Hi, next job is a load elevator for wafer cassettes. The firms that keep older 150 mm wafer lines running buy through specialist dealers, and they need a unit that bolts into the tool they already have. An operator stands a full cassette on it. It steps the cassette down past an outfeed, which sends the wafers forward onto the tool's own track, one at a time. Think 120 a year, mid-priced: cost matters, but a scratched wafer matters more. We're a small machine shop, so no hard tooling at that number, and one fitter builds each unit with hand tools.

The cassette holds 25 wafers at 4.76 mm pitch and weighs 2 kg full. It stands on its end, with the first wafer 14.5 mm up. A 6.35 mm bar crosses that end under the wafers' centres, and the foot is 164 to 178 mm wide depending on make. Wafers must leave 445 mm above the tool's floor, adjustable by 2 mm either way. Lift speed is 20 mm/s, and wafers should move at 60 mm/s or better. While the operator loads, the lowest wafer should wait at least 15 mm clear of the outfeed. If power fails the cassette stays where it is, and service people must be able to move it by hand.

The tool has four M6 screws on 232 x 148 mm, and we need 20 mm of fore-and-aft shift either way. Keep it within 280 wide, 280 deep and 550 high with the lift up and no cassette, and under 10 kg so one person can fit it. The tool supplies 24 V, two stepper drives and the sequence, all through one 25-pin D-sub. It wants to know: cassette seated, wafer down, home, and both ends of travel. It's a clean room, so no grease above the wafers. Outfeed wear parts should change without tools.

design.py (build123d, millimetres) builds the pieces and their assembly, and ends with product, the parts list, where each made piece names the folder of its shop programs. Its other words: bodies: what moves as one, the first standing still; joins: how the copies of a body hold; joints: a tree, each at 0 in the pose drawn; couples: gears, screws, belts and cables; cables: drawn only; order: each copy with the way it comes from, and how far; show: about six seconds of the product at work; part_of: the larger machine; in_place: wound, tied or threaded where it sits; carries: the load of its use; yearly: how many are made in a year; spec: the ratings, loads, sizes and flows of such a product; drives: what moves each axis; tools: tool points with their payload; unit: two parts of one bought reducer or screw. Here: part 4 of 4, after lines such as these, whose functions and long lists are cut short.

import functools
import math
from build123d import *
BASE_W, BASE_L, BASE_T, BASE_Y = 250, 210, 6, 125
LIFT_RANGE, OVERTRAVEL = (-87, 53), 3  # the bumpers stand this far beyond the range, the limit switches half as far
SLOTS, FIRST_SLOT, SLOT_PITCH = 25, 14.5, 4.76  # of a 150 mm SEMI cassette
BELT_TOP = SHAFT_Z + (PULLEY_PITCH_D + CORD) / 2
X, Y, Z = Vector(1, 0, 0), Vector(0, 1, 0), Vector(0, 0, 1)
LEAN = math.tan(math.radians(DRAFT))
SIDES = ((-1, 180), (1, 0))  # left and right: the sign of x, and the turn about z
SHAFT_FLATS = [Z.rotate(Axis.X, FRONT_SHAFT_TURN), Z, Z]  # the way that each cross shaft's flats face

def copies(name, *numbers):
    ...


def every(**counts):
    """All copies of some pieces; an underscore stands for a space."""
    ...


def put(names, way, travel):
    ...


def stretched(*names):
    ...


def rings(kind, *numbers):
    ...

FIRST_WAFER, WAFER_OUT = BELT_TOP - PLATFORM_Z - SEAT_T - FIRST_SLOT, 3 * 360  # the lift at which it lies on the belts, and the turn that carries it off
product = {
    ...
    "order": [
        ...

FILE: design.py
        {"group": "belt drive", "steps": [
            put("Motor block-1", Z, 10),
            put(rings("Shaft", 7), -X, 15),
            put(rings("Shaft", 8), X, 15),
            put(every(Countershaft=1, Belt_motor_caps=1, Belt_motor_stator=1, Belt_motor_shaft=1, Belt_motor_plug=1, Belt_motor_case_screw=1), -X, 35),
            put(every(Belt_motor_screw=4), X, 25),
            put(every(Counter_pulley=1, Drive_pulley=1), X, 25),
            put(copies("Pulley set screw", 7, 8), Z, 30),
            stretched("Motor belt-1")]},
        put("@belt drive", -X, 80),
        put(every(Motor_block_washer=2), Z, 10),
        put(every(Motor_block_spring_washer=2), Z, 10),
        put(every(Motor_block_screw=2), Z, 65),
        {"group": "rear column", "steps": [
            put("Rear column-1", Z, 10),
            put(rings("Shaft", 5), -X, 15),
            put(rings("Shaft", 6), X, 15),
            put("Cross shaft-3", X, 70),
            put("Twin pulley-2", -X, 25),
            put("Belt pulley-4", X, 25),
            put(copies("Pulley set screw", 4, 6), Z, 15)]},
        put("@rear column", Z, 60),
        put(copies("Column screw", 5, 6, 7, 8), -Z, 30),
        {"group": "platform", "steps": [
            put("Platform-1", Z, 10),
            put(every(Post_pin=2, Guide_dowel=2, Seat_dowel=4, Cassette_sensor=1), Z, 20),
            put(every(Cassette_seat=2, Post=2, Guide_socket=2), Z, 45),
            put(every(Wire_guide=2), -Y, 35),
            put(every(Seat_cheek=2), Z, 20),
            put(every(Seat_washer=4, Cheek_washer=4, Post_washer=2), Z, 15),
            put(every(Post_spring_washer=2), Z, 10),
            put(every(Seat_screw=4, Cheek_screw=4, Post_screw=2, Socket_screw=4, Guide_set_screw=4), Z, 55),
            put(every(Amplifier=1, Amplifier_plug=1, Loop_clip=1), Y - Z * LEAN, 20),
            put("Loop clip washer-1", Y - Z * LEAN, 20),
            put(every(Amplifier_screw=2, Loop_clip_screw=1), Y - Z * LEAN, 25)]},
        put("@platform", Z, 140),
        put(every(Keel_screw=4), Z, 110),
        {"group": "head", "steps": [
            put("Head-1", Z, 10),
            put([*rings("Top", 1), "Bumper-2"], -Z, 15),
            put("Wafer sensor-1", Z, 30),
            put("Wafer sensor plug-1", -Z, 15),
            put(rings("Shaft", 1, 3), -X, 15),
            put(rings("Shaft", 2, 4), X, 15),
            put(every(Cross_shaft=2), X, 70),
            put(every(Belt_pulley=1, Twin_pulley=1), -X, 25),
            put(copies("Belt pulley", 2, 3), X, 25),
            put(copies("Pulley set screw", 1, 2), SHAFT_FLATS[0], 15),
            put(copies("Pulley set screw", 3, 5), Z, 15)]},
        put("@head", Z, 40),
        put(every(Head_screw=2), Z, 40),
        stretched(*every(Riser_belt=2, Rear_riser_belt=1, Wafer_belt=2, Tyre=2)),
        {"group": "home sensor", "steps": [
            put("Sensor bracket-1", Z, 10),
            put(every(Home_sensor=1, Home_sensor_plug=1), Z, 15),
            put(every(Home_sensor_washer=2), Z, 10),
            put(every(Home_sensor_screw=2), Z, 15)]},
        put("@home sensor", -Y, 45),
        put(every(Sensor_bracket_washer=2), -X, 35),
        put(every(Sensor_bracket_screw=2), -X, 45),
        put(every(Board_standoff=2), Z, 15),
        {"put": ["Deck label-1"], "path": [[0, 0, 15], [-45, 0, 0]]},
        {"group": "board", "steps": [put("Board-1", Z, 10), put("Board connector-1", Z, 10)]},
        put("@board", Z, 20),
        put(every(Cover_standoff=2), Z, 15),
        put("Board cover-1", Z, 15),
        put(every(Cover_washer=2), Z, 10),
        put(every(Cover_screw=2), Z, 15),
        put([*every(Plug_bracket=1, Earth_tag=1, Loom_socket=2, Loom_plug=2), "Loop clip-2"], -Z, 35),
        put("Loop clip washer-2", -Z, 35),
        put([*every(Plug_bracket_screw=2, Earth_screw=1, Loom_socket_screw=2), "Loop clip screw-2"], -Z, 35),
        put("Host plug-1", Y, 20),
        put(every(Jack_post=2), Y, 15),
        put(every(Jack_post_nut=2), -Y, 20),
        put(every(Tie_mount=5), -Z, 35),
        {"put": every(Cable_tie=2, Lead_tie=3), "in_place": "tied"},
        {"group": "stand", "steps": [
            put("Base-1", Z, 10),
            put("Service label-1", Z, 10),
            *[step for k, (side, _) in enumerate(SIDES, 1) for step in (
                {"group": f"leg {k}", "steps": [put(f"Leg-{k}", Z, 10), put(copies("Leg rib", 2 * k - 1, 2 * k), X * -side, 45), put(f"Leg shelf-{k}", Z, 55)]},
                put(f"@leg {k}", Z, 20))],
            *[{"put": copies(name, *numbers), "path": [[0, 0, 15], [0, 30 * side, 0]]} for name in ("Foot washer", "Foot spring washer", "Foot screw") for side, numbers in ((-1, (1, 3)), (1, (2, 4)))],
            put(every(Jack_nut=4), Z, 10),
            put(every(Jack_bolt=4), Z, 65)]},
        put("@stand", -Z, 60),
        *[put(copies(name, *numbers), X * side, 25) for name in ("Side washer", "Side spring washer", "Side screw") for side, numbers in ((-1, (1, 2)), (1, (3, 4)))],
    ],
    # The platform rises to take a cassette, then steps down a slot at a time, and the belts carry each wafer out over the column.
    "show": [
        {"move": {"lift": LIFT_RANGE[1]}, "seconds": 0.9},
        *[step for count, (slot, seconds) in enumerate(((0, 0.5), (1, 0.3), (SLOTS - 1, 1.4)), 1) for step in (
            {"move": {"lift": round(FIRST_WAFER - slot * SLOT_PITCH, 2)}, "seconds": seconds},
            {"move": {"belts": count * WAFER_OUT}, "seconds": 0.8, "steady": True})],
        {"move": {"lift": 0}, "seconds": 1.1},
    ],
    "spec": {"grams": 8000, "volts": 24, "size": [BASE_W, None, BELT_TOP]},
}
